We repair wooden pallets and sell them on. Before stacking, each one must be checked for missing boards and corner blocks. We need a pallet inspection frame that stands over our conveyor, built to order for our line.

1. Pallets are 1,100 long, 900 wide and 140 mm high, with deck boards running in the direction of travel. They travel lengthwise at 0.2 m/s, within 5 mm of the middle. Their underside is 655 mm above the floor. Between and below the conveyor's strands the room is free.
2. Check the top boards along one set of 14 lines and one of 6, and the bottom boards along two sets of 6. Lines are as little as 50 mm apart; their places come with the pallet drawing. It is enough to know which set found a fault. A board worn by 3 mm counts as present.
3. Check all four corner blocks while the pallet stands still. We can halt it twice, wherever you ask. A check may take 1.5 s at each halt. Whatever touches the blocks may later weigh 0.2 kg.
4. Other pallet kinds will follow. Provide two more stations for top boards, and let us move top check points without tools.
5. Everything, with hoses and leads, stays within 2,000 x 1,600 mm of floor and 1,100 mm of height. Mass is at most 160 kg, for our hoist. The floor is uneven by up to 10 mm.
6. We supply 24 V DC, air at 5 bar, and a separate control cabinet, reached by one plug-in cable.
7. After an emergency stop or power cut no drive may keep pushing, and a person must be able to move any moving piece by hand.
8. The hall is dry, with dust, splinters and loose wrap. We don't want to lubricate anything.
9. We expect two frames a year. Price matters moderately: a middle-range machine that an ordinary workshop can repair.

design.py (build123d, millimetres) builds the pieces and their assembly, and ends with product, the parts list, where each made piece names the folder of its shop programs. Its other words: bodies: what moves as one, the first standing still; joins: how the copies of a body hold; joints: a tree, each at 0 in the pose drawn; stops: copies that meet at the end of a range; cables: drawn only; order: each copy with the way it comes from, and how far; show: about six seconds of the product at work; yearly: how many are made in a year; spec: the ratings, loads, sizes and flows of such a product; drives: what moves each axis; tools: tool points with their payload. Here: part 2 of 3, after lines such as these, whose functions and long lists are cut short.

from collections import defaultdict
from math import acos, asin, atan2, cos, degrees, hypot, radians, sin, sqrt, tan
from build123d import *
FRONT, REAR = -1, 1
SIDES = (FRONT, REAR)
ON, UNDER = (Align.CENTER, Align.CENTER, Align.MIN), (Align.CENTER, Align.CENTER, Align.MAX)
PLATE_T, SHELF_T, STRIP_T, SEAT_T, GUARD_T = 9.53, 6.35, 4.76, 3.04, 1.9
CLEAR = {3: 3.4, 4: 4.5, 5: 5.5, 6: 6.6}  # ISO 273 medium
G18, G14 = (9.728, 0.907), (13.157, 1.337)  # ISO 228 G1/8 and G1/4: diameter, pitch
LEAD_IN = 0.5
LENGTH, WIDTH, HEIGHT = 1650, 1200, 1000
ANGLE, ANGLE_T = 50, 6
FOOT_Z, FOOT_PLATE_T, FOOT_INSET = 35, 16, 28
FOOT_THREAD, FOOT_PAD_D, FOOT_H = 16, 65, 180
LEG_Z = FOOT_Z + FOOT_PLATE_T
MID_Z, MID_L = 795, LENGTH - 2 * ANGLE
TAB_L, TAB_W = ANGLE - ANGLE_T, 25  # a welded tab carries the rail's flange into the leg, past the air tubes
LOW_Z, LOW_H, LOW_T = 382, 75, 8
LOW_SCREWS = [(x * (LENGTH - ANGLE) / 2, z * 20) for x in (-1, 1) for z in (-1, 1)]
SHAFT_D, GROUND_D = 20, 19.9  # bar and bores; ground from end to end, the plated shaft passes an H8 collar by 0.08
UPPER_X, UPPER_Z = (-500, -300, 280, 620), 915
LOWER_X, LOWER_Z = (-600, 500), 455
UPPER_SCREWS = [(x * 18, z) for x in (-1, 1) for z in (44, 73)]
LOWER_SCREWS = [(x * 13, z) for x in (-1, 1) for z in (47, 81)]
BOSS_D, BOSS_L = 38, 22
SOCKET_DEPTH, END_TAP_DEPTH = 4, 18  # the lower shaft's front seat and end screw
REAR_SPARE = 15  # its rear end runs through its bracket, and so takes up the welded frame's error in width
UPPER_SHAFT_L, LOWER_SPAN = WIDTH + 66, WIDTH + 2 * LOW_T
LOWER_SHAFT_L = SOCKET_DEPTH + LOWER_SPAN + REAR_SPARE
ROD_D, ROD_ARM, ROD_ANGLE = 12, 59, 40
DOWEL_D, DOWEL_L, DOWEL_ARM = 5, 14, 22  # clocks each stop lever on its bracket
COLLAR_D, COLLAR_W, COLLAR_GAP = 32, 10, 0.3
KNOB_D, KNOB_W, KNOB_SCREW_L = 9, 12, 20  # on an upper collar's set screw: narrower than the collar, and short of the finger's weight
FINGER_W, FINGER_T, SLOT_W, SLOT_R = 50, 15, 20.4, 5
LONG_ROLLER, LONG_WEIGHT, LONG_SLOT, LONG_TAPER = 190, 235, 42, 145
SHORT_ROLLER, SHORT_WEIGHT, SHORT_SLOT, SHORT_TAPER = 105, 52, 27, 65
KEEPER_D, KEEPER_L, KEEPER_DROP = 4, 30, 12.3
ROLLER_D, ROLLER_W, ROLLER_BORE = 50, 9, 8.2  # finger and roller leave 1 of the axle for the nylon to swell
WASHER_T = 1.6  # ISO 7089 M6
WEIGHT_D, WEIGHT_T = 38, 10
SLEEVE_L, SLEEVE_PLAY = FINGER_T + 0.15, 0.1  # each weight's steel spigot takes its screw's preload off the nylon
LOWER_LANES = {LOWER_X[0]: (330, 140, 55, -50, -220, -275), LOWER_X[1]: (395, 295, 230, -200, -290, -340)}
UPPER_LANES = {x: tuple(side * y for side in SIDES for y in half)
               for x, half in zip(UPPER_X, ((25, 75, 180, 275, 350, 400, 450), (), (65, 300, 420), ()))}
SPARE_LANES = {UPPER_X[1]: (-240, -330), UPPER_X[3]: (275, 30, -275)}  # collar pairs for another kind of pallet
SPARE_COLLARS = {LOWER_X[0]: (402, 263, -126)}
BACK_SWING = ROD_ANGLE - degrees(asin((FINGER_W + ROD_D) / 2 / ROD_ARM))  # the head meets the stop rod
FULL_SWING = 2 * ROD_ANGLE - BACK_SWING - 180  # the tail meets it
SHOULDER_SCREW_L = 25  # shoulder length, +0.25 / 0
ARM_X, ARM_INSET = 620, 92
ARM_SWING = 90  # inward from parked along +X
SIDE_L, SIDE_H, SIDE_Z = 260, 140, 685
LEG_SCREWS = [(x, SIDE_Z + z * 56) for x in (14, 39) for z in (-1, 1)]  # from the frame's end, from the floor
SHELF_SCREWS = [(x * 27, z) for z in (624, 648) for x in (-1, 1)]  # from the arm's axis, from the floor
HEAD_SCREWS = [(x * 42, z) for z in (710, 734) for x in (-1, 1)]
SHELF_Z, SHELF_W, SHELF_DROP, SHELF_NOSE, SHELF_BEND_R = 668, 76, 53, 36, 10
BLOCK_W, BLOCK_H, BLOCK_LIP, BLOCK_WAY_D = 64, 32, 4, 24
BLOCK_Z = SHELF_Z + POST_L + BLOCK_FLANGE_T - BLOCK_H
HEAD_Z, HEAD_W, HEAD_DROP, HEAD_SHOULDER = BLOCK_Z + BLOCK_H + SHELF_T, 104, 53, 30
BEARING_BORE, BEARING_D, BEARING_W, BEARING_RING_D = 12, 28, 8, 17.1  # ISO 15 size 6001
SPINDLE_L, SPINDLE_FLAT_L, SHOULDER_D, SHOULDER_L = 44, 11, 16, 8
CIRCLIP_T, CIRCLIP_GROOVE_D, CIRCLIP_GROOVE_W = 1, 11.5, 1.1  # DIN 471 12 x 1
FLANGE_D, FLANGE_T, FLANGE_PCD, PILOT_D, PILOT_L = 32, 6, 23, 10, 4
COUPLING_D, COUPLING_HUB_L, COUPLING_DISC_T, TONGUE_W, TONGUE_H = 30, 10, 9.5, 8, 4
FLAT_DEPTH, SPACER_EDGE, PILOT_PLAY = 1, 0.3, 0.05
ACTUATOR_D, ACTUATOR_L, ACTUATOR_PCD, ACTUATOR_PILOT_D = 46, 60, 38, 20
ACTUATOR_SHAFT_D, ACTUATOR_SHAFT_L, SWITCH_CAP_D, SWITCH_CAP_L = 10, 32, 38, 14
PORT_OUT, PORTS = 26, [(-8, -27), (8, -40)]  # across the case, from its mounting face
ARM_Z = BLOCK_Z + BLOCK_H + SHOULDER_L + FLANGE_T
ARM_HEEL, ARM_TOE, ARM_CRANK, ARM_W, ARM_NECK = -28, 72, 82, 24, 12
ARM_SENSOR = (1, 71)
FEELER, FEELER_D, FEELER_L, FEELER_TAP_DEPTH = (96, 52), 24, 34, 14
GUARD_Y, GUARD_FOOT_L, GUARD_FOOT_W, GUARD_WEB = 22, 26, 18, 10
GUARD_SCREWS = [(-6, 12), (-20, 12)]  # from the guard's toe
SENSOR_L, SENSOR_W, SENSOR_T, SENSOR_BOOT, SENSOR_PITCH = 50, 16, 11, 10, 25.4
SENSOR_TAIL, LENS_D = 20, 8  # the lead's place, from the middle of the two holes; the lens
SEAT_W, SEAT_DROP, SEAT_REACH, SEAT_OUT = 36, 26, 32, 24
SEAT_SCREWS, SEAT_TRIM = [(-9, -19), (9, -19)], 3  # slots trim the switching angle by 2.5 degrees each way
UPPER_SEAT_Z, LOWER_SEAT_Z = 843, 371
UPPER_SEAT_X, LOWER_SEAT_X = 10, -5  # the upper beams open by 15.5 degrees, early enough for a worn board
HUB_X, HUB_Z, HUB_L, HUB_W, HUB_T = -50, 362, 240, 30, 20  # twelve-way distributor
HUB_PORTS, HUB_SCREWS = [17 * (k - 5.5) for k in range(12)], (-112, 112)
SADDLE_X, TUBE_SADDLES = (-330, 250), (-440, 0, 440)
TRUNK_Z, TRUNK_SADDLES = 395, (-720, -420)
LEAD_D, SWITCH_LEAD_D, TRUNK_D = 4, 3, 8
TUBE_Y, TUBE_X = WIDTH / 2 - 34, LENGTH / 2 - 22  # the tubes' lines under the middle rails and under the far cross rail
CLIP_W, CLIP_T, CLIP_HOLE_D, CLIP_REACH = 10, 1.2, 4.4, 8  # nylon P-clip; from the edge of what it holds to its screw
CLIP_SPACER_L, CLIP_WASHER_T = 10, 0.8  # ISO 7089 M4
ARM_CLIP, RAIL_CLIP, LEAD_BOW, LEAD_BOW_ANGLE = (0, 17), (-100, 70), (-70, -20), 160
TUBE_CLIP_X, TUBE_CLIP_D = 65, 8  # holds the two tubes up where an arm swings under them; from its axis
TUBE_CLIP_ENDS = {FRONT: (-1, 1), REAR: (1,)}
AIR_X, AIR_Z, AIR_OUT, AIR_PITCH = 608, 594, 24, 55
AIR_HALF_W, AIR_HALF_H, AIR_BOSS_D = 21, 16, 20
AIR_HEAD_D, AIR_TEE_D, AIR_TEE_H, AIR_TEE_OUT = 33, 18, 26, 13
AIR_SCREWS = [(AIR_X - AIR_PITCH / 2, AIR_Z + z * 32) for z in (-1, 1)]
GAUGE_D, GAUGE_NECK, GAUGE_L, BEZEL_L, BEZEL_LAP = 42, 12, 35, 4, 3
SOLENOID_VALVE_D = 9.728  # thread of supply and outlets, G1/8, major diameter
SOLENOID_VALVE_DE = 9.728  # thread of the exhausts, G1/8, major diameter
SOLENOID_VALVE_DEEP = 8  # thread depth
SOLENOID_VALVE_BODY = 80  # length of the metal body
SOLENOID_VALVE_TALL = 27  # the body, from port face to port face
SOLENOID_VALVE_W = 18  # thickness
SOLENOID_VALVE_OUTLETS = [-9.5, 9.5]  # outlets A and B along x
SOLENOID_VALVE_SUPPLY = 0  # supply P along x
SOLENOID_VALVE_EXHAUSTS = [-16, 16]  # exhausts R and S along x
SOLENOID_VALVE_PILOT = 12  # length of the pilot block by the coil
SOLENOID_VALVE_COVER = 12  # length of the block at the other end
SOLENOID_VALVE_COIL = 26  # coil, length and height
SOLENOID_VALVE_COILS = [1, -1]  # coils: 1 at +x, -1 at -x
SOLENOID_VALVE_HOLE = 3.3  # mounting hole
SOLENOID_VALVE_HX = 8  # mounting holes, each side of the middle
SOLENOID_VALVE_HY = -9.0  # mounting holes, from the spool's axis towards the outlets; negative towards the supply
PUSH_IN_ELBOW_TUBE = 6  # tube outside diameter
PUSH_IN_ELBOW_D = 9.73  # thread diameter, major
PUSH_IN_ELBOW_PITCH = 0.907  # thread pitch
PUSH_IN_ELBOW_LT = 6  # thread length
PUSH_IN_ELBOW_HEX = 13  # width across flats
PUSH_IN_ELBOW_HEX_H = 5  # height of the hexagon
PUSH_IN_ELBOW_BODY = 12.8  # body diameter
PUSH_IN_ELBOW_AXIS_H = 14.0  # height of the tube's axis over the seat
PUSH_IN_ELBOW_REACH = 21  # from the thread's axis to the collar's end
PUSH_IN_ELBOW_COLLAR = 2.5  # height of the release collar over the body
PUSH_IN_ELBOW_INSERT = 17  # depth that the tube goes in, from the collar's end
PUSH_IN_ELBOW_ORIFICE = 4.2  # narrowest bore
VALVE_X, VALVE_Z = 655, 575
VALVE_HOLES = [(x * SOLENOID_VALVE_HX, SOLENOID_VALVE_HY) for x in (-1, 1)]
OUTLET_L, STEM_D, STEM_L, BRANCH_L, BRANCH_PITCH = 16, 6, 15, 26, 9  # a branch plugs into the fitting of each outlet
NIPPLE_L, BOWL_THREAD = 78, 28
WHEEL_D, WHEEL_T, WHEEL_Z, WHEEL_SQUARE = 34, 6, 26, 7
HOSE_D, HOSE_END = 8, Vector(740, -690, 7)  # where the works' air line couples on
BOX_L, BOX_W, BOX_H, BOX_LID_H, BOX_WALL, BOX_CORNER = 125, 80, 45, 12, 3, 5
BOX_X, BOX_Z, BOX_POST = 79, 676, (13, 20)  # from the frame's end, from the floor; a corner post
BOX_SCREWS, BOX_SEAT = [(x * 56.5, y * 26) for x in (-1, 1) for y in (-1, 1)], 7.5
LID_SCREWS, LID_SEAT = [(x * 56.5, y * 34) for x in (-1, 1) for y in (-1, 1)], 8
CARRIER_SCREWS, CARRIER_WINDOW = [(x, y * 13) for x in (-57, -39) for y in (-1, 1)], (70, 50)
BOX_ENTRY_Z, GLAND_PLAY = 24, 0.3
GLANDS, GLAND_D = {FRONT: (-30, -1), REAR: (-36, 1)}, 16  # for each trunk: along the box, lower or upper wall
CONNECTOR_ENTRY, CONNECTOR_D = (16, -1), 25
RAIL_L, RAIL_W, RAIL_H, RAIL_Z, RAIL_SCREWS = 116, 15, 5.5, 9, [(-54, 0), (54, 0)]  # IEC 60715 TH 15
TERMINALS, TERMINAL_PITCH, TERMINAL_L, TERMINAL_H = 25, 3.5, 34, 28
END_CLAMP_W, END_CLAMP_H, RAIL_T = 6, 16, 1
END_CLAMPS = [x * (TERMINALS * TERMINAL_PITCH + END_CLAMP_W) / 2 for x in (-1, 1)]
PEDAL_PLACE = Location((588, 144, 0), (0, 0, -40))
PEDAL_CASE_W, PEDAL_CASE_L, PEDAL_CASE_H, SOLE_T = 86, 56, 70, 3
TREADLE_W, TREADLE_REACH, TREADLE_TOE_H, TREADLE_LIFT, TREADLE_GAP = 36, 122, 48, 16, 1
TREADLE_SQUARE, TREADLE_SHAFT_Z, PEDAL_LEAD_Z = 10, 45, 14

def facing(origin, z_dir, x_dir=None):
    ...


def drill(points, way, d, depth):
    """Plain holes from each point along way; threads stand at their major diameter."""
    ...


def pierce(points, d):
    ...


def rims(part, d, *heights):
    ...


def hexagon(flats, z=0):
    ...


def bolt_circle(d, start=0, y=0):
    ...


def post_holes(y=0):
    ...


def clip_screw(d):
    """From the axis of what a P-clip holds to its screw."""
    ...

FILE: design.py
def make_solenoid_valve_body():
    with BuildPart() as body:
        with Locations((0, 0, SOLENOID_VALVE_W / 2)):
            Box(SOLENOID_VALVE_BODY, SOLENOID_VALVE_TALL, SOLENOID_VALVE_W)
        fillet(body.edges().filter_by(Axis.X), 1)
        with Locations((-SOLENOID_VALVE_HX, SOLENOID_VALVE_HY), (SOLENOID_VALVE_HX, SOLENOID_VALVE_HY)):
            Cylinder(SOLENOID_VALVE_HOLE / 2, 3 * SOLENOID_VALVE_W, mode=Mode.SUBTRACT)
        with Locations(*[Location((x, SOLENOID_VALVE_TALL / 2, SOLENOID_VALVE_W / 2), (90, 0, 0)) for x in SOLENOID_VALVE_OUTLETS], Location((SOLENOID_VALVE_SUPPLY, -SOLENOID_VALVE_TALL / 2, SOLENOID_VALVE_W / 2), (90, 0, 0))):
            Cylinder(SOLENOID_VALVE_D / 2, 2 * SOLENOID_VALVE_DEEP, mode=Mode.SUBTRACT)
        with Locations(*[Location((x, -SOLENOID_VALVE_TALL / 2, SOLENOID_VALVE_W / 2), (90, 0, 0)) for x in SOLENOID_VALVE_EXHAUSTS]):
            Cylinder(SOLENOID_VALVE_DE / 2, 2 * SOLENOID_VALVE_DEEP, mode=Mode.SUBTRACT)
    return body.part


def make_solenoid_valve_ends():
    with BuildPart() as ends:
        for side, long in ((1, SOLENOID_VALVE_PILOT), (-1, SOLENOID_VALVE_COVER)):
            with Locations((side * (SOLENOID_VALVE_BODY + long) / 2, 0, SOLENOID_VALVE_W / 2)):
                Box(long, SOLENOID_VALVE_TALL - 1, SOLENOID_VALVE_W - 0.6)
        fillet(ends.edges().filter_by(Axis.X), 1)
        for side in SOLENOID_VALVE_COILS:  # the button that switches the valve by hand
            with Locations(Location((side * (SOLENOID_VALVE_BODY + SOLENOID_VALVE_PILOT) / 2, SOLENOID_VALVE_TALL / 2 - 0.5, SOLENOID_VALVE_W / 2), (90, 0, 0))):
                Cylinder(3.2, 4, mode=Mode.SUBTRACT)
                Cylinder(2.5, 4)
    return ends.part


def make_solenoid_valve_coil():
    with BuildPart() as coil:
        for side in SOLENOID_VALVE_COILS:
            x, top = side * (SOLENOID_VALVE_BODY / 2 + SOLENOID_VALVE_PILOT), SOLENOID_VALVE_TALL / 2 - 1
            with Locations((x + side * (SOLENOID_VALVE_COIL / 2 + 0.1), top - SOLENOID_VALVE_COIL / 2, SOLENOID_VALVE_W / 2)):
                Box(SOLENOID_VALVE_COIL - 0.2, SOLENOID_VALVE_COIL, SOLENOID_VALVE_W - 0.4)
            with Locations((x + side * (SOLENOID_VALVE_COIL / 2 + 0.5), top + 13, SOLENOID_VALVE_W / 2)):
                Box(SOLENOID_VALVE_COIL - 1, 26, SOLENOID_VALVE_W - 2)  # the plug
            with Locations(Location((x + side * (SOLENOID_VALVE_COIL + 2), top + 15, SOLENOID_VALVE_W / 2), (0, 90, 0))):
                Cylinder(0.36 * SOLENOID_VALVE_W, 12)  # its cable gland
                Cylinder(3.5, 13, mode=Mode.SUBTRACT)
            with Locations(Location((x + side * (SOLENOID_VALVE_COIL + 1.5), top - SOLENOID_VALVE_COIL / 2, SOLENOID_VALVE_W / 2), (0, 90, 0))):
                Cylinder(0.34 * SOLENOID_VALVE_W, 5)  # the nut that holds the coil
            with Locations((x + side * SOLENOID_VALVE_COIL / 2, top + 26, SOLENOID_VALVE_W / 2)):
                with Locations(Rotation(90, 0, 0)):
                    Cylinder(2.5, 3, mode=Mode.SUBTRACT)  # the plug's screw, sunk
        chamfer(coil.edges().filter_by(Axis.Y), 0.8)
    return coil.part


def make_push_in_elbow_stud():
    with BuildPart() as stud:
        with BuildSketch():
            RegularPolygon(PUSH_IN_ELBOW_HEX / 2, 6, major_radius=False)
        extrude(amount=PUSH_IN_ELBOW_HEX_H)
        Cylinder(PUSH_IN_ELBOW_D / 2, PUSH_IN_ELBOW_LT, align=(Align.CENTER, Align.CENTER, Align.MAX))
        chamfer(stud.faces().sort_by(Axis.Z)[0].edges(), PUSH_IN_ELBOW_PITCH * 0.6)
        Cylinder(PUSH_IN_ELBOW_ORIFICE / 2 + 1, PUSH_IN_ELBOW_HEX_H + 4, align=(Align.CENTER, Align.CENTER, Align.MIN))  # the body swivels on this
        Cylinder(PUSH_IN_ELBOW_ORIFICE / 2, 80, mode=Mode.SUBTRACT)
    return stud.part


def make_push_in_elbow_body():
    up, out = (Align.CENTER, Align.CENTER, Align.MIN), (0, 90, 0)
    with BuildPart() as body:
        with Locations((0, 0, PUSH_IN_ELBOW_HEX_H + 0.1)):
            Cylinder(PUSH_IN_ELBOW_BODY / 2, PUSH_IN_ELBOW_AXIS_H - PUSH_IN_ELBOW_HEX_H - 0.1, align=up)
        with Locations(Location((0, 0, PUSH_IN_ELBOW_AXIS_H), out)):
            Cylinder(PUSH_IN_ELBOW_BODY / 2, PUSH_IN_ELBOW_REACH - PUSH_IN_ELBOW_COLLAR, align=up)
            Sphere(PUSH_IN_ELBOW_BODY / 2)
        chamfer(body.faces().sort_by(Axis.X)[-1].edges(), 0.6)
        with Locations((0, 0, PUSH_IN_ELBOW_HEX_H)):
            Cylinder(PUSH_IN_ELBOW_ORIFICE / 2 + 1.05, 4.1, align=up, mode=Mode.SUBTRACT)
            Cylinder(PUSH_IN_ELBOW_ORIFICE / 2, PUSH_IN_ELBOW_AXIS_H - PUSH_IN_ELBOW_HEX_H, align=up, mode=Mode.SUBTRACT)
        with Locations(Location((0, 0, PUSH_IN_ELBOW_AXIS_H), out)):
            Cylinder(PUSH_IN_ELBOW_ORIFICE / 2, PUSH_IN_ELBOW_REACH, align=up, mode=Mode.SUBTRACT)
        with Locations(Location((PUSH_IN_ELBOW_REACH - PUSH_IN_ELBOW_INSERT, 0, PUSH_IN_ELBOW_AXIS_H), out)):
            Cylinder(PUSH_IN_ELBOW_TUBE / 2 + 0.1, PUSH_IN_ELBOW_INSERT, align=up, mode=Mode.SUBTRACT)  # the tube stops here
        with Locations(Location((PUSH_IN_ELBOW_REACH - PUSH_IN_ELBOW_COLLAR - 6, 0, PUSH_IN_ELBOW_AXIS_H), out)):
            Cylinder(PUSH_IN_ELBOW_TUBE / 2 + 1, 6, align=up, mode=Mode.SUBTRACT)  # room for the collar's sleeve
    return body.part


def make_push_in_elbow_collar():
    up, out, x = (Align.CENTER, Align.CENTER, Align.MIN), (0, 90, 0), PUSH_IN_ELBOW_REACH - PUSH_IN_ELBOW_COLLAR
    with BuildPart() as collar:
        with Locations(Location((x - 4.5, 0, PUSH_IN_ELBOW_AXIS_H), out)):
            Cylinder(PUSH_IN_ELBOW_TUBE / 2 + 0.95, 4.5 + PUSH_IN_ELBOW_COLLAR, align=up)
        with Locations(Location((x + 1.1, 0, PUSH_IN_ELBOW_AXIS_H), out)):
            Cylinder(PUSH_IN_ELBOW_TUBE / 2 + 2, PUSH_IN_ELBOW_COLLAR - 1.1, align=up)
        chamfer(collar.faces().sort_by(Axis.X)[-1].edges(), 0.3)
        with Locations(Location((x, 0, PUSH_IN_ELBOW_AXIS_H), out)):
            Cylinder(PUSH_IN_ELBOW_TUBE / 2 + 0.1, 20, mode=Mode.SUBTRACT)
    return collar.part


def make_air_set_body():
    """Round filter head, tee with its two union nuts and wall bracket, and round regulator, about the regulator's axis."""
    inlet, tee = -AIR_PITCH - AIR_HALF_W, -AIR_PITCH / 2
    with BuildPart() as body:
        for x in (0, -AIR_PITCH):
            with BuildSketch(Plane((x, 0, 0), x_dir=(0, 1, 0), z_dir=(1, 0, 0))) as head:
                Polygon((0, -AIR_HALF_H), (AIR_HALF_W - 0.5, -AIR_HALF_H), (AIR_HALF_W - 0.5, -AIR_BOSS_D / 2 - 0.5), (AIR_HEAD_D / 2, -AIR_BOSS_D / 2 - 0.5),
                        (AIR_HEAD_D / 2, AIR_HALF_H), (0, AIR_HALF_H), align=None)
                fillet(head.vertices().sort_by_distance((AIR_HEAD_D / 2, AIR_HALF_H))[0], 5)
            revolve(axis=Axis((x, 0, 0), (0, 0, 1)))
        with Locations(facing((inlet, 0, 0), (1, 0, 0))):
            Cylinder(AIR_BOSS_D / 2 - 2, AIR_PITCH + 2 * AIR_HALF_W, align=ON)
        for x in (inlet, tee - 11, tee + 6, AIR_HALF_W - 5):  # port hexagons and union nuts
            with BuildSketch(Plane.YZ.offset(x)):
                RegularPolygon(AIR_BOSS_D / 2, 6, major_radius=False)
            extrude(amount=5)
        with Locations((tee, 0, AIR_TEE_H)):
            Cylinder(AIR_TEE_D / 2, AIR_TEE_H + 9, align=UNDER)
        fillet(body.edges().group_by(Axis.Z)[-1], 2)
        for x, way, length in ((0, -1, AIR_HALF_W), (tee, -1, AIR_TEE_OUT), (tee, 1, AIR_OUT - 1)):  # gauge boss, test port, bracket stem
            with Locations(facing((x, 0, 0), (0, way, 0))):
                Cylinder(7 if way < 0 else 5, length, align=ON)
        with BuildSketch(Plane.XZ.offset(-AIR_OUT)):
            with Locations((tee, 0)):
                SlotCenterToCenter(AIR_SCREWS[1][1] - AIR_SCREWS[0][1], 12, rotation=90)
            pierce([(x - AIR_X, z - AIR_Z) for x, z in AIR_SCREWS], CLEAR[4])
        extrude(amount=4)
        drill([(inlet, 0, 0)], (1, 0, 0), G14[0], 12)
        drill([(AIR_HALF_W, 0, 0)], (-1, 0, 0), G18[0], 8)
        drill([(AIR_HALF_W, 0, 0)], (-1, 0, 0), 6, AIR_PITCH + 2 * AIR_HALF_W)
        drill([(0, -AIR_HALF_W, 0), (tee, -AIR_TEE_OUT, 0)], (0, 1, 0), G18[0], 8)
        drill([(0, -AIR_HALF_W, 0), (tee, -AIR_HALF_W, 0)], (0, 1, 0), 3, AIR_HALF_W - 2)
        drill([(0, 0, AIR_HALF_H)], (0, 0, -1), G18[0], 8)  # over the regulator's poppet
        drill([(0, 0, -AIR_HALF_H), (-AIR_PITCH, 0, -AIR_HALF_H)], (0, 0, 1), BOWL_THREAD, 7)
    return body.part


def make_screw_plug():
    with BuildPart() as plug:
        Cylinder(G18[0] / 2, 6, align=UNDER)
        Cylinder(8, 1.5, align=ON)
        extrude(hexagon(13), 7)
    return plug.part


def make_filter_bowl():
    with BuildPart() as bowl:
        Cone(18, 20.5, 85, align=UNDER)
        fillet(bowl.edges().group_by(Axis.Z)[0], 12)
        Cylinder(AIR_HALF_W, 14, align=UNDER)  # the guard's collar
        with Locations((0, -AIR_HALF_W, -7)):
            Box(9, 5, 10)  # its latch
        Cylinder(6, 98, align=UNDER)  # drain cock
        Cylinder(BOWL_THREAD / 2, 6, align=ON)
        Cylinder(BOWL_THREAD / 2 - 3, 12, mode=Mode.SUBTRACT)
        drill([(0, 0, -3)], (0, 0, -1), 30, 72)
    return bowl.part


def make_regulator_knob():
    with BuildPart() as knob:
        Cylinder(BOWL_THREAD / 2, 6, align=ON)
        Cone(16, 19, 24, align=UNDER)  # bonnet
        with Locations((0, 0, -24)):
            Cylinder(17.5, 38, align=UNDER)
        fillet(knob.edges().group_by(Axis.Z)[0], 3)
        with BuildSketch(Plane.XY.offset(-32)):
            with PolarLocations(17.5, 8):
                Rectangle(2, 4)  # grip flutes
        extrude(amount=-26, mode=Mode.SUBTRACT)
    return knob.part


def make_gauge():
    with BuildPart() as gauge:
        Cylinder(G18[0] / 2, 7, align=UNDER)
        Box(12, 12, GAUGE_NECK, align=ON)
        with Locations((0, 0, GAUGE_NECK)):
            Cylinder(GAUGE_D / 2 - 1, GAUGE_L - GAUGE_NECK - BEZEL_L, align=ON)
        fillet(rims(gauge, GAUGE_D - 2, GAUGE_NECK), 4)
    return gauge.part


def make_gauge_dial():
    face = Plane.XY.offset(BEZEL_L - 2)
    with BuildPart() as dial:
        with Locations((0, 0, BEZEL_L)):
            Cylinder(GAUGE_D / 2, BEZEL_L + BEZEL_LAP, align=UNDER)
        fillet(rims(dial, GAUGE_D, BEZEL_L), 1.5)
        drill([(0, 0, 0)], (0, 0, -1), GAUGE_D - 2, BEZEL_LAP)
        drill([(0, 0, BEZEL_L)], (0, 0, -1), GAUGE_D - 5, 2)
        with BuildSketch(face):
            with PolarLocations(15, 11, start_angle=-45, angular_range=270, endpoint=True):
                Rectangle(4, 0.8)  # a tick for each bar
        extrude(amount=-0.3, mode=Mode.SUBTRACT)
        with BuildSketch(face):
            Circle(2.5)
            Rectangle(12.5, 1.2, rotation=225, align=(Align.MIN, Align.CENTER))  # the needle
        extrude(amount=1)
    return dial.part


def make_shutoff_valve():
    """Angle valve on a long nipple: the thread points along +X, the hose enters from below."""
    with BuildPart() as valve:
        with Locations(facing((-NIPPLE_L, 0, 0), (1, 0, 0))):
            Cylinder(G14[0] / 2, NIPPLE_L + 10, align=ON)
        with Locations((-NIPPLE_L, 0, -40)):
            Cylinder(8, 56, align=ON)
            Cylinder(5, 66, align=ON)
        with Locations((-NIPPLE_L, 0, 0)):
            Cylinder(11.5, 22)
        fillet(rims(valve, 23, -11, 11), 3)
        for z in (13, -36):  # gland nut and hose nut
            with BuildSketch(Plane.XY.offset(z)):
                with Locations((-NIPPLE_L, 0)):
                    RegularPolygon(9.5, 6, major_radius=False)
            extrude(amount=8)
        for x in (12 - NIPPLE_L, -14):  # the nipple's two hexagons
            with BuildSketch(Plane.YZ.offset(x)):
                RegularPolygon(8.5, 6, major_radius=False)
            extrude(amount=8)
        with Locations((-NIPPLE_L, 0, WHEEL_Z)):
            Box(WHEEL_SQUARE, WHEEL_SQUARE, WHEEL_T, align=ON)
        with BuildSketch(Plane.XY.offset(WHEEL_Z + WHEEL_T)):
            with Locations((-NIPPLE_L, 0)):
                RegularPolygon(5.5, 6, major_radius=False)  # the wheel's nut
        extrude(amount=3)
        drill([(10, 0, 0)], (-1, 0, 0), 6, NIPPLE_L + 10)
        drill([(-NIPPLE_L, 0, -40)], (0, 0, 1), HOSE_D + 0.2, 44)
    return valve.part


def make_shutoff_wheel():
    with BuildPart() as wheel:
        Cylinder(WHEEL_D / 2, WHEEL_T, align=ON)
        fillet(wheel.edges().filter_by(GeomType.CIRCLE), 2)
        Box(WHEEL_SQUARE, WHEEL_SQUARE, WHEEL_T, align=ON, mode=Mode.SUBTRACT)
        with PolarLocations(10.5, 5):
            Hole(3)
    return wheel.part


def make_air_plug():
    """ISO 6150 B quick-coupling plug, 1/4 inch; the hose enters at z = 0."""
    with BuildPart() as plug:
        with BuildSketch(Plane.XZ):
            Polygon((0, 0), (7, 0), (7, 22), (6, 22), (6, 30), (4, 31), (4, 34), (5.5, 35), (5.5, 38), (4, 39), (4, 46), (0, 46), align=None)
        revolve(axis=Axis.Z)
        Hole(2.5)
        drill([(0, 0, 0)], (0, 0, 1), HOSE_D + 0.2, 18)
    return plug.part


def make_gland():
    with BuildPart() as gland:
        Cylinder(GLAND_D / 2, 8, align=UNDER)
        Cylinder(9, 25, align=ON)
        fillet(gland.edges().group_by(Axis.Z)[-1], 3)
        extrude(hexagon(19), 3.5)
        extrude(hexagon(19, 7), 12)
        Hole(4.1)
    return gland.part


def box_room():
    """Between the walls and the four corner posts."""
    with BuildSketch() as room:
        Rectangle(BOX_L - 2 * BOX_WALL, BOX_W - 2 * BOX_POST[1])
        Rectangle(BOX_L - 2 * BOX_POST[0], BOX_W - 2 * BOX_WALL)
        fillet(room.vertices(), 2)
    return room.sketch


def box_entry(x, wall):
    """On the outside of the lower or upper wall, with Z outward; the box's Y points down."""
    return facing((x, -wall * BOX_W / 2, BOX_ENTRY_Z), (0, -wall, 0), (1, 0, 0))


def make_junction_box():
    """Its fixing screws lie in wells outside the sealed room."""
    with BuildPart() as box:
        with BuildSketch():
            RectangleRounded(BOX_L, BOX_W, BOX_CORNER)
        extrude(amount=BOX_H)
        extrude(Pos(0, 0, BOX_WALL) * box_room(), BOX_H, mode=Mode.SUBTRACT)
        with Locations(*RAIL_SCREWS):
            Cylinder(5, RAIL_Z, align=ON)
        drill([(x, y, RAIL_Z) for x, y in RAIL_SCREWS], (0, 0, -1), 3, 7)
        drill([(x, y, BOX_H) for x, y in LID_SCREWS], (0, 0, -1), 4, 12)
        with Locations(*[(x, y, BOX_H) for x, y in BOX_SCREWS]):
            CounterBoreHole(CLEAR[4] / 2, 4, BOX_H - BOX_SEAT)
        for entry, d in (*[(gland, GLAND_D) for gland in GLANDS.values()], (CONNECTOR_ENTRY, CONNECTOR_D)):
            with Locations(box_entry(*entry)):
                Cylinder((d + GLAND_PLAY) / 2, BOX_WALL, align=UNDER, mode=Mode.SUBTRACT)
    return box.part


def make_junction_box_lid():
    with BuildPart() as lid:
        with BuildSketch():
            RectangleRounded(BOX_L, BOX_W, BOX_CORNER)
        extrude(amount=BOX_LID_H)
        chamfer(lid.edges().group_by(Axis.Z)[-1], 1)
        extrude(box_room(), BOX_LID_H - BOX_WALL, mode=Mode.SUBTRACT)
        with Locations(*[(x, y, BOX_LID_H) for x, y in LID_SCREWS]):
            CounterBoreHole(CLEAR[4] / 2, 4, BOX_LID_H - LID_SEAT)
    return lid.part


def make_terminal_rail():
    with BuildPart() as rail:
        with BuildSketch(Plane.YZ):
            Rectangle(RAIL_W - 4.5, RAIL_H, align=(Align.CENTER, Align.MIN))
            with Locations((0, RAIL_H)):
                Rectangle(RAIL_W, RAIL_T, align=(Align.CENTER, Align.MAX))
                Rectangle(RAIL_W - 6.5, RAIL_H - RAIL_T, align=(Align.CENTER, Align.MAX), mode=Mode.SUBTRACT)
        extrude(amount=RAIL_L / 2, both=True)
        drill([(x, y, 0) for x, y in RAIL_SCREWS], (0, 0, 1), CLEAR[3], RAIL_T)
    return rail.part


def make_terminal_row():
    length = TERMINALS * TERMINAL_PITCH
    with BuildPart() as row:
        with Locations((0, 0, 2)):
            Box(length, TERMINAL_L, TERMINAL_H - 2, align=ON)
            chamfer(row.edges().filter_by(Axis.X).group_by(Axis.Z)[-1], 3)
            Box(length + 2 * END_CLAMP_W, RAIL_W + 8, END_CLAMP_H - 2, align=ON)
        with BuildSketch(Plane.YZ):  # the feet hook under the rail's lips
            with Locations((0, RAIL_H)):
                Rectangle(RAIL_W, RAIL_T, align=(Align.CENTER, Align.MAX))
                Rectangle(RAIL_W - 2, RAIL_H, align=(Align.CENTER, Align.MAX))
        extrude(amount=RAIL_L / 2, both=True, mode=Mode.SUBTRACT)
        with Locations((0, 0, TERMINAL_H)):
            with GridLocations(TERMINAL_PITCH, TERMINAL_L / 2, TERMINALS, 2):
                Hole(1.3, 8)
        drill([(x, 0, END_CLAMP_H) for x in END_CLAMPS], (0, 0, -1), 3, END_CLAMP_H)
    return row.part


def make_cabinet_connector():
    """Circular panel plug, M27 x 1 for the cable socket's ring; its shoulder lies on the wall at z = 0."""
    with BuildPart() as connector:
        Cylinder(CONNECTOR_D / 2, 9, align=UNDER)
        extrude(hexagon(30), 5)
        Cylinder(13.5, 24, align=ON)
        chamfer(connector.edges().group_by(Axis.Z)[-1], LEAD_IN)
        drill([(0, 0, 24)], (0, 0, -1), 23, 14)
        with Locations((11.5, 0, 10)):
            Box(2.5, 2.5, 12, align=ON)  # key
    return connector.part


def make_foot_switch_case():
    with BuildPart() as case:
        Box(PEDAL_CASE_W, PEDAL_CASE_L, PEDAL_CASE_H, align=ON)
        fillet(case.edges().filter_by(Axis.Y).group_by(Axis.Z)[-1], 4)
        with Locations((PEDAL_CASE_W / 2, PEDAL_CASE_L / 2)):  # the sole under the treadle
            Box(TREADLE_GAP + TREADLE_W, TREADLE_REACH + PEDAL_CASE_L / 2, SOLE_T, align=(Align.MIN, Align.MAX, Align.MIN))
        front = Plane((0, -PEDAL_CASE_L / 2, PEDAL_CASE_H / 2), x_dir=(1, 0, 0), z_dir=(0, -1, 0))
        with BuildSketch(front):  # cover
            RectangleRounded(PEDAL_CASE_W - 4, PEDAL_CASE_H - 4, 3)
        extrude(amount=2)
        with BuildSketch(front.offset(2)):  # its screws
            with GridLocations(PEDAL_CASE_W - 22, PEDAL_CASE_H - 26, 2, 2):
                Circle(3.5)
                RegularPolygon(1.5, 6, mode=Mode.SUBTRACT)
        extrude(amount=2)
        with Locations(facing((PEDAL_CASE_W / 2, 0, TREADLE_SHAFT_Z), (1, 0, 0), (0, 1, 0))):  # the square shaft, at rest on its spring inside
            Box(TREADLE_SQUARE, TREADLE_SQUARE, TREADLE_GAP + TREADLE_W, align=ON)
            Cylinder(TREADLE_SQUARE, TREADLE_GAP, align=ON)
            with Locations((0, 0, TREADLE_GAP + TREADLE_W)):
                Cylinder(TREADLE_SQUARE - 1, 2, align=ON)
        with Locations(facing((0, PEDAL_CASE_L / 2, PEDAL_LEAD_Z), (0, 1, 0))):
            Cone(8, 5, 20, align=ON)  # cord grip
    return case.part


def make_foot_switch_treadle():
    with BuildPart() as treadle:
        with BuildSketch(Plane.YZ) as cheek:
            Polygon((-TREADLE_REACH, TREADLE_LIFT), (PEDAL_CASE_L / 2, 2 * SOLE_T), (PEDAL_CASE_L / 2, PEDAL_CASE_H), (0, PEDAL_CASE_H),
                    (-TREADLE_REACH, TREADLE_TOE_H), align=None)
            fillet(cheek.vertices(), 6)
            with Locations((0, TREADLE_SHAFT_Z)):
                Rectangle(TREADLE_SQUARE, TREADLE_SQUARE, mode=Mode.SUBTRACT)
        extrude(amount=TREADLE_W)
        with Locations((TREADLE_W / 2, 4 - TREADLE_REACH)):  # hollow below
            Box(TREADLE_W - 6, TREADLE_REACH - 20, TREADLE_TOE_H - 4, align=(Align.CENTER, Align.MIN, Align.MIN), mode=Mode.SUBTRACT)
    return treadle.part


# ---------------------------------------------------------------- where every copy stands, and in which order it comes

PLACES, SCREWS = defaultdict(list), {}
BODIES, JOINS, JOINTS, STOPS, DRIVES, TOOLS, ORDER, CABLES = {"frame": []}, [], [], [], [], [], [], []
ROWS = defaultdict(list)
UP, DOWN = (0, 0, 1), (0, 0, -1)
SCREW_KINDS = {"Cap screw": "ISO4762", "Black cap screw": "ISO4762", "Button screw": "ISO7380", "Flat screw": "ISO10642", "Set screw": "ISO4026"}


def copy(piece, place):
    PLACES[piece].append(place)
    return f"{piece}-{len(PLACES[piece])}"


def way_of(place, way):
    return [round(v, 6) for v in (place * Pos(way)).position - place.position]


def put(copies, way, travel=60):
    return {"put": [copies] if isinstance(copies, str) else copies, "from": list(way), "travel": travel}


def screws(kind, d, length, points, way, place=Location(), reach=3):
    """Screws whose heads bear at the points and look along way; gives their step. In metal they get medium thread locker."""
    piece = f"{kind} M{d}x{length}"
    SCREWS[piece] = (SCREW_KINDS[kind], d, length)
    return put([copy(piece, place * facing(p, way)) for p in points], way_of(place, way), length + reach)


def join(kind, first, *others):
    JOINS.extend([first, other, kind] for other in others)


def outside(side, x, z, out=0):
    return (x, side * (WIDTH / 2 + out), z)


def lay_frame():
    """MIG-welded from angle, seams dressed flush, then painted; the lower rails are screwed on."""
    turn = {FRONT: Rot(0, 0, 0), REAR: Rot(0, 0, 180)}
    tops = {s: copy(name, turn[s] * Location((0, -WIDTH / 2, HEIGHT), (-90, 0, 0))) for s, name in zip(SIDES, ("Front top rail", "Rear top rail"))}
    mids = {s: copy(name, turn[s] * Pos(0, -WIDTH / 2, MID_Z)) for s, name in zip(SIDES, ("Front middle rail", "Rear middle rail"))}
    cross = {e: copy("Cross rail", Rot(0, 0, 90 * e) * Location((0, -LENGTH / 2, HEIGHT), (-90, 0, 0))) for e in (-1, 1)}
    legs, tabs, plates, feet = [], [], [], []
    for quarter, (end, side) in enumerate(((-1, FRONT), (1, FRONT), (1, REAR), (-1, REAR))):
        corner = Location((end * LENGTH / 2, side * WIDTH / 2, 0), (0, 0, 90 * quarter))
        legs.append(copy("Right leg" if quarter % 2 else "Left leg", corner * Pos(0, 0, LEG_Z)))
        tabs.append(copy("Rail tab", Pos(outside(side, end * (MID_L + TAB_L) / 2, MID_Z + ANGLE_T / 2, TAB_W / 2 - ANGLE))))
        plates.append(copy("Foot plate", corner * Pos(0, 0, FOOT_Z)))
        foot, nut = (copy(piece, corner * Pos(FOOT_INSET, FOOT_INSET, z)) for piece, z in (("Levelling foot", 0), ("Foot nut", FOOT_Z - 8)))
        feet += [{"group": foot.lower(), "steps": [{"put": [foot]}, put(nut, UP, FOOT_H)]}, put("@" + foot.lower(), DOWN, FOOT_H)]
        join("weld", legs[-1], tops[side], cross[end], mids[side], tabs[-1], plates[-1])
        join("weld", mids[side], tabs[-1])
        join("weld", tops[side], cross[end])
    BODIES["frame"].append(tops[FRONT])
    ORDER.extend([{"put": [tops[FRONT]]}, put(list(cross.values()), UP), put(tops[REAR], UP), put(legs, DOWN),
                  *[put(mids[s], (0, -s, 0)) for s in SIDES], put(tabs, DOWN), put(plates, DOWN), *feet])
    for side in SIDES:
        ORDER.append(put(copy("Lower rail", Pos(outside(side, 0, LOW_Z, LOW_T / 2))), (0, side, 0)))
        ORDER.append(screws("Black cap screw", 6, 16, [outside(side, x, LOW_Z + z, LOW_T) for x, z in LOW_SCREWS], (0, side, 0)))


def lay_sensor(piece, middle, way):
    """Screwed down from above, with its own Y along Y by the sign of way."""
    return [put(copy(piece, facing(middle, (0, 0, way), (1, 0, 0))), UP, 60),
            screws("Cap screw", 3, 16, [middle + (u * SENSOR_PITCH / 2, 0, SENSOR_T / 2) for u in (-1, 1)], UP, reach=50)]


def lay_beam(x, z, inset, receiver=FRONT):
    """A through-beam pair across the frame; gives the point where each lead leaves."""
    leads = {}
    for side, piece in ((receiver, "Beam receiver"), (-receiver, "Beam emitter")):
        seat = Location(outside(side, x, z, -inset), (0, 0, 90 + 90 * side))
        ORDER.append(put(copy("Sensor bracket", seat), (0, -side, 0)))
        ORDER.append(screws("Cap screw", 4, 8, [(u, SEAT_T, v) for u, v in SEAT_SCREWS], (0, 1, 0), seat, 2 * SEAT_REACH))
        middle = Vector(outside(side, x, z + SENSOR_T / 2, -inset - SEAT_OUT))
        ORDER.extend(lay_sensor(piece, middle, -side))
        leads[side] = middle + (SENSOR_TAIL + SENSOR_BOOT, 0, 0)
    return leads


def lay_clip(piece, d, place, rise=0):
    """A P-clip with its washer and screw on the face at place, or raised on a spacer; gives their steps."""
    x, away, top = clip_screw(d), way_of(place, UP), rise + 2 * CLIP_T
    spacer = [put(copy("Clip spacer", place * Pos(x, 0, 0)), away, 5)] if rise else []
    return [*spacer, put(copy(piece, place * Pos(0, 0, rise)), away, 5), put(copy("Clip washer", place * Pos(x, 0, top)), away, 5),
            screws("Cap screw", 4, 20 if rise else 8, [(x, 0, top + CLIP_WASHER_T)], UP, place)]


def lay_rail_clips(end, side):
    """Under the middle rail, before the arm's unit comes; their screws are tightened once lead and tubes lie in them."""
    lead = outside(side, end * ARM_X + RAIL_CLIP[0], MID_Z, RAIL_CLIP[1] - ARM_INSET)
    ORDER.extend(lay_clip("Lead clip", LEAD_D, facing(lead, DOWN, (1, 0, 0)), CLIP_SPACER_L))
    if end in TUBE_CLIP_ENDS[side]:
        ORDER.extend(lay_clip("Tube clip", TUBE_CLIP_D, facing((end * ARM_X + TUBE_CLIP_X, side * TUBE_Y, MID_Z), DOWN, (0, side, 0))))


def arm_axis(end, side):
    return Pos(outside(side, end * ARM_X, 0, -ARM_INSET))


def actuator_place(end, side):
    """The ports look toward the side plate."""
    return arm_axis(end, side) * Location((0, 0, SHELF_Z - SHELF_T), (0, 0, 90 * side))


def throttle_places(end, side):
    """The tubes leave along +X; on the near front unit along -X."""
    way = -1 if (end, side) == (-1, FRONT) else 1
    return [actuator_place(end, side) * facing((PORT_OUT, y, z), (1, 0, 0), (0, -way * side, 0)) for y, z in PORTS]


def on_arm_top(end, side, x, y, rise=0):
    return arm_axis(end, side).position + (x, side * y, ARM_Z + STRIP_T + rise)

def lay_arm_unit(name, end, side):
    """Vane, Oldham coupling with set screws on flats, spindle, four flange screws, arm: built on the bench, then screwed to the leg; the guard comes last."""
    axis, out = arm_axis(end, side), (0, side, 0)
    wall = Location(outside(side, end * ARM_X, 0), (0, 0, 90 + 90 * side))
    drive = actuator_place(end, side)
    parked = axis * Rot(0, 0, 90 * side + (1 + side) * ARM_SWING / 2)
    seats = (BLOCK_Z + BLOCK_LIP, BLOCK_Z + BLOCK_H - BEARING_W)
    shaft_end = parked * Pos(0, 0, SHELF_Z - SHELF_T + ACTUATOR_SHAFT_L)
    spindle_end = parked * Location((0, 0, BLOCK_Z + BLOCK_H - SPINDLE_L), (180, 0, 0))

    case, flange = copy("Actuator case", drive), copy("Actuator flange", drive)
    vane = copy("Actuator vane", parked * Pos(0, 0, SHELF_Z - SHELF_T))
    hubs, disc = [copy("Coupling drive hub", shaft_end), copy("Coupling spindle hub", spindle_end)], copy("Coupling disc", shaft_end)
    spindle = copy("Spindle", parked * Pos(0, 0, BLOCK_Z + BLOCK_H))
    circlip = copy("Circlip", parked * Pos(0, 0, seats[0] - CIRCLIP_GROOVE_W))
    join("snap", circlip, spindle)
    arm = copy("Arm", axis * facing((0, 0, ARM_Z + STRIP_T * (side == FRONT)), (0, 0, side), (1, 0, 0)))
    inner, outer = ([copy(ring, axis * Pos(0, 0, z)) for z in seats] for ring in ("Bearing inner ring", "Bearing outer ring"))
    spacers = [copy(piece, axis * Pos(0, 0, seats[0] + BEARING_W)) for piece in ("Inner spacer", "Outer spacer")]
    grubs = [screws("Set screw", 5, 8, [(d / 2 - FLAT_DEPTH + 8, 0, -COUPLING_HUB_L / 2)], (1, 0, 0), place, 6)
             for d, place in ((ACTUATOR_SHAFT_D, shaft_end), (BEARING_BORE, spindle_end))]
    on_arm = [put(arm, UP), screws("Cap screw", 4, 10, [(x, y, ARM_Z + STRIP_T) for x, y in bolt_circle(FLANGE_PCD, 45)], UP, axis),
              put(copy("Feeler pin", Pos(on_arm_top(end, side, *FEELER, -STRIP_T))), DOWN, 20),
              screws("Button screw", 6, 16, [on_arm_top(end, side, *FEELER)], UP),
              *lay_clip("Lead clip", LEAD_D, Pos(on_arm_top(end, side, *ARM_CLIP)), CLIP_SPACER_L),
              *lay_sensor("Arm sensor", on_arm_top(end, side, *ARM_SENSOR, SENSOR_T / 2), side)]  # it sees the pallet's side, and so tells a block from a jammed arm
    guard = [put(copy("Front guard" if side == FRONT else "Rear guard", Pos(on_arm_top(end, side, ARM_TOE, GUARD_Y))), UP),
             screws("Cap screw", 3, 6, [on_arm_top(end, side, ARM_TOE + x, GUARD_Y + y, GUARD_T) for x, y in GUARD_SCREWS], UP, reach=50)]
    plate = copy("Side plate", facing(outside(side, end * LENGTH / 2, SIDE_Z, PLATE_T * (end != side)), (0, end, 0), (-end, 0, 0)))
    shared = 2 if (end, side) == (1, FRONT) else 0  # the air hanger's longer screws take two of the holes
    head = [
        {"put": [copy("Bearing block", axis * Pos(0, 0, BLOCK_Z))]},
        put([inner[0], outer[0]], UP),
        put(spacers[1], UP), put(spacers[0], UP),
        put([inner[1], outer[1]], UP),
        put(copy("Head bracket", wall * Pos(0, 0, HEAD_Z)), UP),
        put(spindle, UP, 80), put(circlip, DOWN, 20), put(hubs[1], DOWN, 20), grubs[1]]
    steps = [
        {"put": [copy("Actuator shelf", wall * Pos(0, 0, SHELF_Z))]},
        put([copy("Post", axis * Pos(x, y, SHELF_Z)) for x, y in post_holes()], UP),
        screws("Flat screw", 4, 12, [(x, y, SHELF_Z - SHELF_T) for x, y in post_holes()], DOWN, axis),
        put([flange, case, vane], DOWN, 90),
        screws("Cap screw", 5, 14, [(x, y, SHELF_Z) for x, y in bolt_circle(ACTUATOR_PCD)], UP, axis),
        put([copy("Throttle elbow", place) for place in throttle_places(end, side)], out, 20),
        put(hubs[0], UP), grubs[0], put(disc, UP),
        {"group": name + " head", "steps": head}, put(f"@{name} head", UP),
        screws("Cap screw", 4, 25, [(x, y, HEAD_Z) for x, y in post_holes()], UP, axis),
        *on_arm, put(plate, out),
        screws("Cap screw", 6, 16, [outside(side, end * ARM_X + x, z, PLATE_T) for x, z in SHELF_SCREWS[shared:] + HEAD_SCREWS], out)]
    ORDER.extend([{"group": name, "steps": steps}, put("@" + name, out, 160),
                  screws("Cap screw", 6, 16, [outside(side, end * (LENGTH / 2 - x), z, PLATE_T) for x, z in LEG_SCREWS], out), *guard])

    BODIES[name] = [vane, *hubs, disc, spindle, circlip, *inner, spacers[0], *[c for step in grubs + on_arm + guard for c in step["put"]]]
    JOINTS.append({"name": name, "type": "hinge", "on": "frame", "moves": name, "at": list(axis.position + (0, 0, BLOCK_Z + BLOCK_H / 2)),
                   "axis": [0, 0, -side], "range": [0, ARM_SWING]})
    STOPS.extend({"joint": name, "at": angle, "between": [vane, case]} for angle in (0, ARM_SWING))
    DRIVES.append({"joint": name, "by": [case, vane], "rated": 2.8, "peak": 3.9, "speed": 180})  # at 0.5 and 0.7 MPa
    TOOLS.append({"on": arm, "at": list(on_arm_top(end, side, *FEELER)), "payload_kg": 0.2})  # a heavier feeler
    ROWS["arms"].append(name)


def along_shaft(x, y, z):
    """Local Z along the shaft toward the front, local Y up."""
    return facing((x, y, z), (0, -1, 0), (1, 0, 0))


def lay_collars(x, z, lanes):
    """Threaded on and set to their lanes on the bench; any pair then takes a finger. An upper collar's screw carries a knob and gets no thread locker in the collar."""
    reach = (FINGER_T + COLLAR_W) / 2 + COLLAR_GAP
    places = [y + side * reach for y in lanes + SPARE_LANES.get(x, ()) for side in SIDES] + list(SPARE_COLLARS.get(x, ()))
    collars = [put(copy("Set collar", along_shaft(x, y, z)), (0, -1, 0), y + UPPER_SHAFT_L / 2 + 20) for y in sorted(places, reverse=True)]
    length = KNOB_SCREW_L if z == UPPER_Z else 6
    fixing = screws("Set screw", 6, length, [(x + GROUND_D / 2 + length, y, z) for y in places], (1, 0, 0))
    if z == UPPER_Z:
        knobs = [copy("Collar knob", facing((x + GROUND_D / 2 + length - KNOB_W, y, z), (1, 0, 0))) for y in places]
        for screw, knob in zip(fixing["put"], knobs):
            join("glue", screw, knob)
        return [*collars, fixing, put(knobs, (1, 0, 0), 20)]
    return [*collars, fixing]


def lay_upper_shaft(x):
    for side in (REAR, FRONT):
        out, name = (0, side, 0), f"upper bracket {len(PLACES['Upper bracket']) + 1}"
        bracket = copy("Upper bracket", facing(outside(side, x, UPPER_Z), out, (-side, 0, 0)))
        boss = copy("Bracket boss", facing(outside(side, x, UPPER_Z, PLATE_T), (0, -side, 0), DOWN))
        join("press", boss, bracket)
        ORDER.extend([{"group": name, "steps": [{"put": [bracket]}, put(boss, out, 20)]}, put("@" + name, out),
                      screws("Cap screw", 6, 16, [outside(side, x + u, UPPER_Z + v, PLATE_T) for u, v in UPPER_SCREWS], out)])
        if side == REAR:
            shaft = copy("Upper shaft", along_shaft(x, 0, UPPER_Z))
            ORDER.extend([{"group": shaft.lower(), "steps": [{"put": [shaft]}, *lay_collars(x, UPPER_Z, UPPER_LANES[x])]},
                          put("@" + shaft.lower(), (0, -1, 0), UPPER_SHAFT_L)])
    ORDER.append(screws("Set screw", 6, 10, [outside(side, x, UPPER_Z - GROUND_D / 2 - 10, PLATE_T + BOSS_L / 2) for side in SIDES], DOWN))


def lay_lower_shaft(x):
    """Located in the front bracket and clamped in the rear one where it comes to lie; the set screws come last."""
    shaft = copy("Lower shaft", along_shaft(x, (REAR_SPARE - SOCKET_DEPTH) / 2, LOWER_Z))
    leaning = along_shaft(x, 0, LOWER_Z) * Rot(0, 0, -ROD_ANGLE)
    middles = [-side * (LOWER_SPAN - PLATE_T) / 2 for side in SIDES]
    steps = [{"put": [shaft]}, *lay_collars(x, LOWER_Z, LOWER_LANES[x])]
    for side, w in zip(SIDES, middles):
        lever = copy("Stop lever", leaning * Pos(0, 0, w - PLATE_T / 2))
        dowel = copy("Dowel", leaning * facing((0, DOWEL_ARM, w + side * PLATE_T / 2), (0, 0, -side)))
        join("press", dowel, lever)
        steps += [{"group": lever.lower(), "steps": [{"put": [lever]}, put(dowel, (0, side, 0), 20)]}, put("@" + lever.lower(), (0, side, 0), 40)]
    steps.append(put(copy("Stop rod", leaning * Pos(0, ROD_ARM, 0)), (0, -1, 0), LOWER_SHAFT_L))
    for side, piece in ((REAR, "Rear lower bracket"), (FRONT, "Lower bracket")):
        out = (0, side, 0)
        ORDER.extend([put(copy(piece, facing(outside(side, x, LOWER_Z, LOW_T + PLATE_T), (0, -side, 0), (-side, 0, 0))), out),
                      screws("Cap screw", 6, 16, [outside(side, x + u, LOWER_Z - v, LOW_T + PLATE_T) for u, v in LOWER_SCREWS], out)])
        if side == REAR:
            ORDER.extend([{"group": shaft.lower(), "steps": steps}, put("@" + shaft.lower(), (0, -1, 0), LOWER_SHAFT_L + 30)])
    ORDER.extend([screws("Button screw", 6, 20, [outside(FRONT, x, LOWER_Z, LOW_T + PLATE_T)], (0, FRONT, 0)),
                  screws("Set screw", 5, 20, [outside(REAR, x, LOWER_Z + GROUND_D / 2 + 20, LOW_T + PLATE_T / 2)], UP),
                  screws("Set screw", 5, 8, [(-GROUND_D / 2 - 8, 0, w) for w in middles], (-1, 0, 0), leaning),
                  screws("Set screw", 5, 8, [(0, ROD_ARM + ROD_D / 2 + 8, w) for w in middles], (0, 1, 0), leaning)])


def lay_finger(x, y, long):
    """Hooked over its shaft between two collars; its weight brings it back to plumb, and keeps a short one on."""
    pivot = along_shaft(x, y, LOWER_Z if long else UPPER_Z)
    finger = copy("Long finger" if long else "Short finger", pivot)
    name = finger.lower().replace("-", " ")
    face = 1 if (y < 0) == long else -1  # rollers stand outboard below and inboard above
    tip = LONG_ROLLER if long else -SHORT_ROLLER
    seat, middle = pivot * facing((0, tip, -face * FINGER_T / 2), (0, 0, face)), (FINGER_T + SHOULDER_SCREW_L) / 2
    roller, axle = copy("Roller", seat * Pos(0, 0, middle - ROLLER_W / 2)), copy("Roller axle", seat)
    washer, nut = (copy(piece, seat * facing((0, 0, z), DOWN)) for piece, z in (("Axle washer", 0), ("Axle nut", -WASHER_T)))
    if long:
        weight = put(copy("Lower weight", pivot * Pos(0, -LONG_WEIGHT, FINGER_T / 2)), (0, -1, 0), 25)
        fixing = [screws("Cap screw", 6, 35, [(0, -LONG_WEIGHT, FINGER_T / 2 + WEIGHT_T)], UP, pivot),
                  *[put(copy(piece, pivot * facing((0, -LONG_WEIGHT, FINGER_T / 2 - SLEEVE_L - z), DOWN)), (0, 1, 0), 20)
                    for piece, z in (("Weight washer", 0), ("Weight nut", WASHER_T))]]
        keeper = [screws("Flat screw", KEEPER_D, KEEPER_L, [(FINGER_W / 2, -KEEPER_DROP, 0)], (1, 0, 0), pivot)]
        swing = {"range": [FULL_SWING, BACK_SWING]}
        STOPS.extend({"joint": name, "at": angle, "between": [finger, f"Stop rod-{LOWER_X.index(x) + 1}"]} for angle in swing["range"])
    else:
        weight = put(copy("Upper weight", pivot * facing((0, -SHORT_WEIGHT, -face * FINGER_T / 2), (0, 0, -face))), (0, face, 0), 25)
        fixing = [screws("Button screw", 6, 20, [(0, -SHORT_WEIGHT, face * (SLEEVE_L - FINGER_T / 2))], (0, 0, face), pivot)]
        keeper, swing = [], {"lifts_off": True}
    lift = (LONG_SLOT if long else SHORT_SLOT) - SLOT_W / 2
    ORDER.extend([{"group": name, "steps": [{"put": [finger]}, weight, *fixing, put(roller, (0, -face, 0), 20), put(axle, (0, -face, 0), 45),
                                            put(washer, (0, face, 0), 20), put(nut, (0, face, 0), 20)]},
                  {"put": ["@" + name], "path": [[0, 0, lift], [-FINGER_W, 0, 0]]}, *keeper])
    BODIES[name], BODIES[name + " roller"] = [finger, axle, washer, nut, *[c for step in (weight, *fixing, *keeper) for c in step["put"]]], [roller]
    JOINTS.extend([
        {"name": name, "type": "hinge", "on": "frame", "moves": name, "at": list(pivot.position), "axis": [0, 1, 0], "holds_by": "load", **swing},
        {"name": name + " roller", "type": "hinge", "on": name, "moves": name + " roller", "at": list((seat * Pos(0, 0, middle)).position), "axis": [0, 1, 0]}])
    ROWS[x].append(name)


AIR_PLACE = Pos(outside(FRONT, AIR_X, AIR_Z, PLATE_T + SHELF_T + AIR_OUT))
VALVE_PLACE = facing(outside(FRONT, VALVE_X, VALVE_Z, PLATE_T), (0, 1, 0), (1, 0, 0))
AIR_OUTLET = AIR_PLACE * facing((AIR_HALF_W, 0, 0), (1, 0, 0), DOWN)
VALVE_INLET = VALVE_PLACE * facing((0, -SOLENOID_VALVE_TALL / 2, SOLENOID_VALVE_W / 2), (0, -1, 0), (-1, 0, 2))
OUTLETS = [VALVE_PLACE * facing((x, SOLENOID_VALVE_TALL / 2, SOLENOID_VALVE_W / 2), (0, 1, 0), (1, 0, 0)) for x in SOLENOID_VALVE_OUTLETS]
BRANCHES = [place * Pos(0, 0, OUTLET_L) for place in OUTLETS]


def supply_elbow(place):
    stud, body, collar = (copy("Supply elbow " + part, place) for part in ("stud", "body", "collar"))
    join("crimp", stud, body)  # as sold, the body swivels on the stud
    return [stud, body, collar]


def lay_air_supply():
    """Valve and air set get their fittings before they are mounted; on the valve the elbow comes first, by spanner, then the others by key."""
    out, inlet = (0, FRONT, 0), AIR_PLACE * Pos(-AIR_PITCH - AIR_HALF_W, 0, 0)
    gauge = AIR_PLACE * facing((0, -AIR_HALF_W, 0), out, (1, 0, 0))
    case, dial = copy("Gauge", gauge), copy("Gauge dial", gauge * Pos(0, 0, GAUGE_L - BEZEL_L))
    join("crimp", dial, case)  # as sold, the bezel is rolled onto the case
    fittings, branches = [copy("Outlet fitting", place) for place in OUTLETS], [copy("Branch fitting", place) for place in BRANCHES]
    for fitting, branch in zip(fittings, branches):
        join("press", branch, fitting)  # pushed into the grab ring
    valve = [
        {"put": [copy("Valve " + part, VALVE_PLACE) for part in ("body", "ends", "coil")]},
        put(supply_elbow(VALVE_INLET), UP),
        put([copy("Silencer", VALVE_PLACE * facing((x, -SOLENOID_VALVE_TALL / 2, SOLENOID_VALVE_W / 2), (0, -1, 0), UP)) for x in SOLENOID_VALVE_EXHAUSTS], UP),
        put(fittings, DOWN), put(branches, DOWN)]
    air_set = [
        {"put": [copy("Air set body", AIR_PLACE), copy("Filter bowl", AIR_PLACE * Pos(-AIR_PITCH, 0, -AIR_HALF_H)), copy("Regulator knob", AIR_PLACE * Pos(0, 0, -AIR_HALF_H))]},
        put(copy("Screw plug", AIR_PLACE * Pos(0, 0, AIR_HALF_H)), UP, 20),
        put(copy("Screw plug", AIR_PLACE * facing((-AIR_PITCH / 2, -AIR_TEE_OUT, 0), out, UP)), out, 20),
        put([case, dial], out),
        put(supply_elbow(AIR_OUTLET), (1, 0, 0), 20),
        put([copy("Shutoff valve", inlet), copy("Shutoff wheel", inlet * Pos(-NIPPLE_L, 0, WHEEL_Z))], (-1, 0, 0))]
    steps = [
        {"put": [copy("Air hanger", facing(outside(FRONT, ARM_X, AIR_Z, PLATE_T), out, (1, 0, 0)))]},
        {"group": "valve", "steps": valve}, put("@valve", (0, 1, 0)),
        screws("Cap screw", 3, 25, [(x, y, SOLENOID_VALVE_W) for x, y in VALVE_HOLES], UP, VALVE_PLACE),
        {"group": "air set", "steps": air_set}, put("@air set", out),
        screws("Cap screw", 4, 10, [outside(FRONT, x, z, PLATE_T + SHELF_T + 4) for x, z in AIR_SCREWS], out)]
    ORDER.extend([{"group": "air supply", "steps": steps}, put("@air supply", out),
                  screws("Cap screw", 6, 22, [outside(FRONT, ARM_X + x, z, PLATE_T + SHELF_T) for x, z in SHELF_SCREWS[:2]], out),
                  put(copy("Air plug", facing(HOSE_END, (1, 0, 0))), (1, 0, 0))])


HUB_FACE = {FRONT: -WIDTH / 2, REAR: WIDTH / 2 + LOW_T}
SPARE_PORT = (REAR, 5)


def lay_distributors():
    for number, side in enumerate(SIDES, 1):
        hub = facing((HUB_X, HUB_FACE[side], HUB_Z), (0, 1, 0), (1, 0, 0))
        low = [copy("Cable saddle", hub * Pos(x - HUB_X, HUB_Z - z, 0)) for places, z in ((SADDLE_X, HUB_Z), (TRUNK_SADDLES, TRUNK_Z)) for x in places]
        high = [copy("Cable saddle", facing((x, side * TUBE_Y, MID_Z), DOWN, (1, 0, 0))) for x in TUBE_SADDLES]
        plugs = [copy("Port cap" if (side, port) == SPARE_PORT else "Sensor plug", hub * Pos(x, 0, HUB_T)) for port, x in enumerate(HUB_PORTS)]
        join("glue", f"Lower rail-{number}", *low)
        join("glue", "Front middle rail-1" if side == FRONT else "Rear middle rail-1", *high)
        ORDER.extend([put(copy("Distributor", hub), (0, 1, 0)), screws("Cap screw", 4, 25, [(x, 0, HUB_T) for x in HUB_SCREWS], UP, hub),
                      put(plugs, (0, 1, 0), 20), put(low, (0, 1, 0), 20), put(high, DOWN, 20)])
    for number, end in enumerate((-1, 1), 1):  # the rear trunk crosses at the near end, the tubes at the far end
        across = [copy("Cable saddle", facing((end * TUBE_X, y, HEIGHT - ANGLE_T), DOWN, (0, 1, 0))) for y in TUBE_SADDLES]
        join("glue", f"Cross rail-{number}", *across)  # all by their own adhesive pads
        ORDER.append(put(across, DOWN))


BOX_PLACE = facing(outside(FRONT, BOX_X - LENGTH / 2, BOX_Z, -ANGLE_T - STRIP_T), (0, 1, 0), (1, 0, 0))


def lay_junction_box():
    """Glands, connector and terminal rail go in on the bench; the lid goes on when the cores are in their terminals."""
    inboard, rail = (0, 1, 0), BOX_PLACE * Pos(0, 0, RAIL_Z)
    steps = [{"put": [copy("Junction box", BOX_PLACE)]}]
    for piece, nut, (x, wall) in (*[("Gland M16", "Gland nut M16", gland) for gland in GLANDS.values()], ("Cabinet connector", "Connector nut", CONNECTOR_ENTRY)):
        entry = BOX_PLACE * box_entry(x, wall)
        steps += [put(copy(piece, entry), (0, 0, wall), 15),
                  {"put": [copy(nut, entry * facing((0, 0, -BOX_WALL), DOWN, (1, 0, 0)))], "path": [[0, 0, -8 * wall], [0, BOX_H, 0]]}]
    strip = [{"put": [copy("Terminal rail", rail)]}, put(copy("Terminal row", rail), (1, 0, 0), RAIL_L),
             screws("Cap screw", 3, 16, [(x, 0, RAIL_T + 16) for x in END_CLAMPS], UP, rail)]  # the end clamps' screws bear on the rail
    steps += [{"group": "terminal strip", "steps": strip}, put("@terminal strip", inboard),
              screws("Cap screw", 3, 6, [(x, y, RAIL_T) for x, y in RAIL_SCREWS], UP, rail, BOX_H)]
    ORDER.extend([put(copy("Box carrier", BOX_PLACE * Pos(0, 0, -STRIP_T)), inboard),
                  screws("Flat screw", 4, 10, [(x, y, 0) for x, y in CARRIER_SCREWS], UP, BOX_PLACE, ANGLE),
                  {"group": "junction box", "steps": steps}, put("@junction box", inboard),
                  screws("Cap screw", 4, 12, [(x, y, BOX_SEAT) for x, y in BOX_SCREWS], UP, BOX_PLACE, BOX_H),
                  put(copy("Junction box lid", BOX_PLACE * Pos(0, 0, BOX_H)), inboard, 30),
                  screws("Cap screw", 4, 16, [(x, y, BOX_H + LID_SEAT) for x, y in LID_SCREWS], UP, BOX_PLACE, BOX_LID_H)])


def lay_foot_switch():
    ORDER.append(put([copy("Foot switch case", PEDAL_PLACE), copy("Foot switch treadle", PEDAL_PLACE * Pos(PEDAL_CASE_W / 2 + TREADLE_GAP, 0, 0))], (1, 0, 0), 400))


ARMS = {"near front arm": (-1, FRONT), "far front arm": (1, FRONT), "near rear arm": (-1, REAR), "far rear arm": (1, REAR)}
lay_frame()
# Neighbouring beams shine opposite ways, so that no receiver sees the next row's emitter
UPPER_LEADS = [lay_beam(x + UPPER_SEAT_X, UPPER_SEAT_Z, ANGLE_T, receiver) for x, receiver in zip(UPPER_X, 2 * SIDES)]
LOWER_LEADS = [lay_beam(x + LOWER_SEAT_X, LOWER_SEAT_Z, 0) for x in LOWER_X]
for arm_name, arm_corner in ARMS.items():
    lay_rail_clips(*arm_corner)
    lay_arm_unit(arm_name, *arm_corner)
lay_distributors()
for row_x in UPPER_X:
    lay_upper_shaft(row_x)
for row_x in LOWER_X:
    lay_lower_shaft(row_x)
for row_x, row in (LOWER_LANES | UPPER_LANES).items():
    for lane in row:
        lay_finger(row_x, lane, row_x in LOWER_X)
lay_air_supply()
lay_junction_box()
lay_foot_switch()


# ---------------------------------------------------------------- leads and air tubes

NEAR_PORTS = 5  # of each distributor, for the leads from the near end
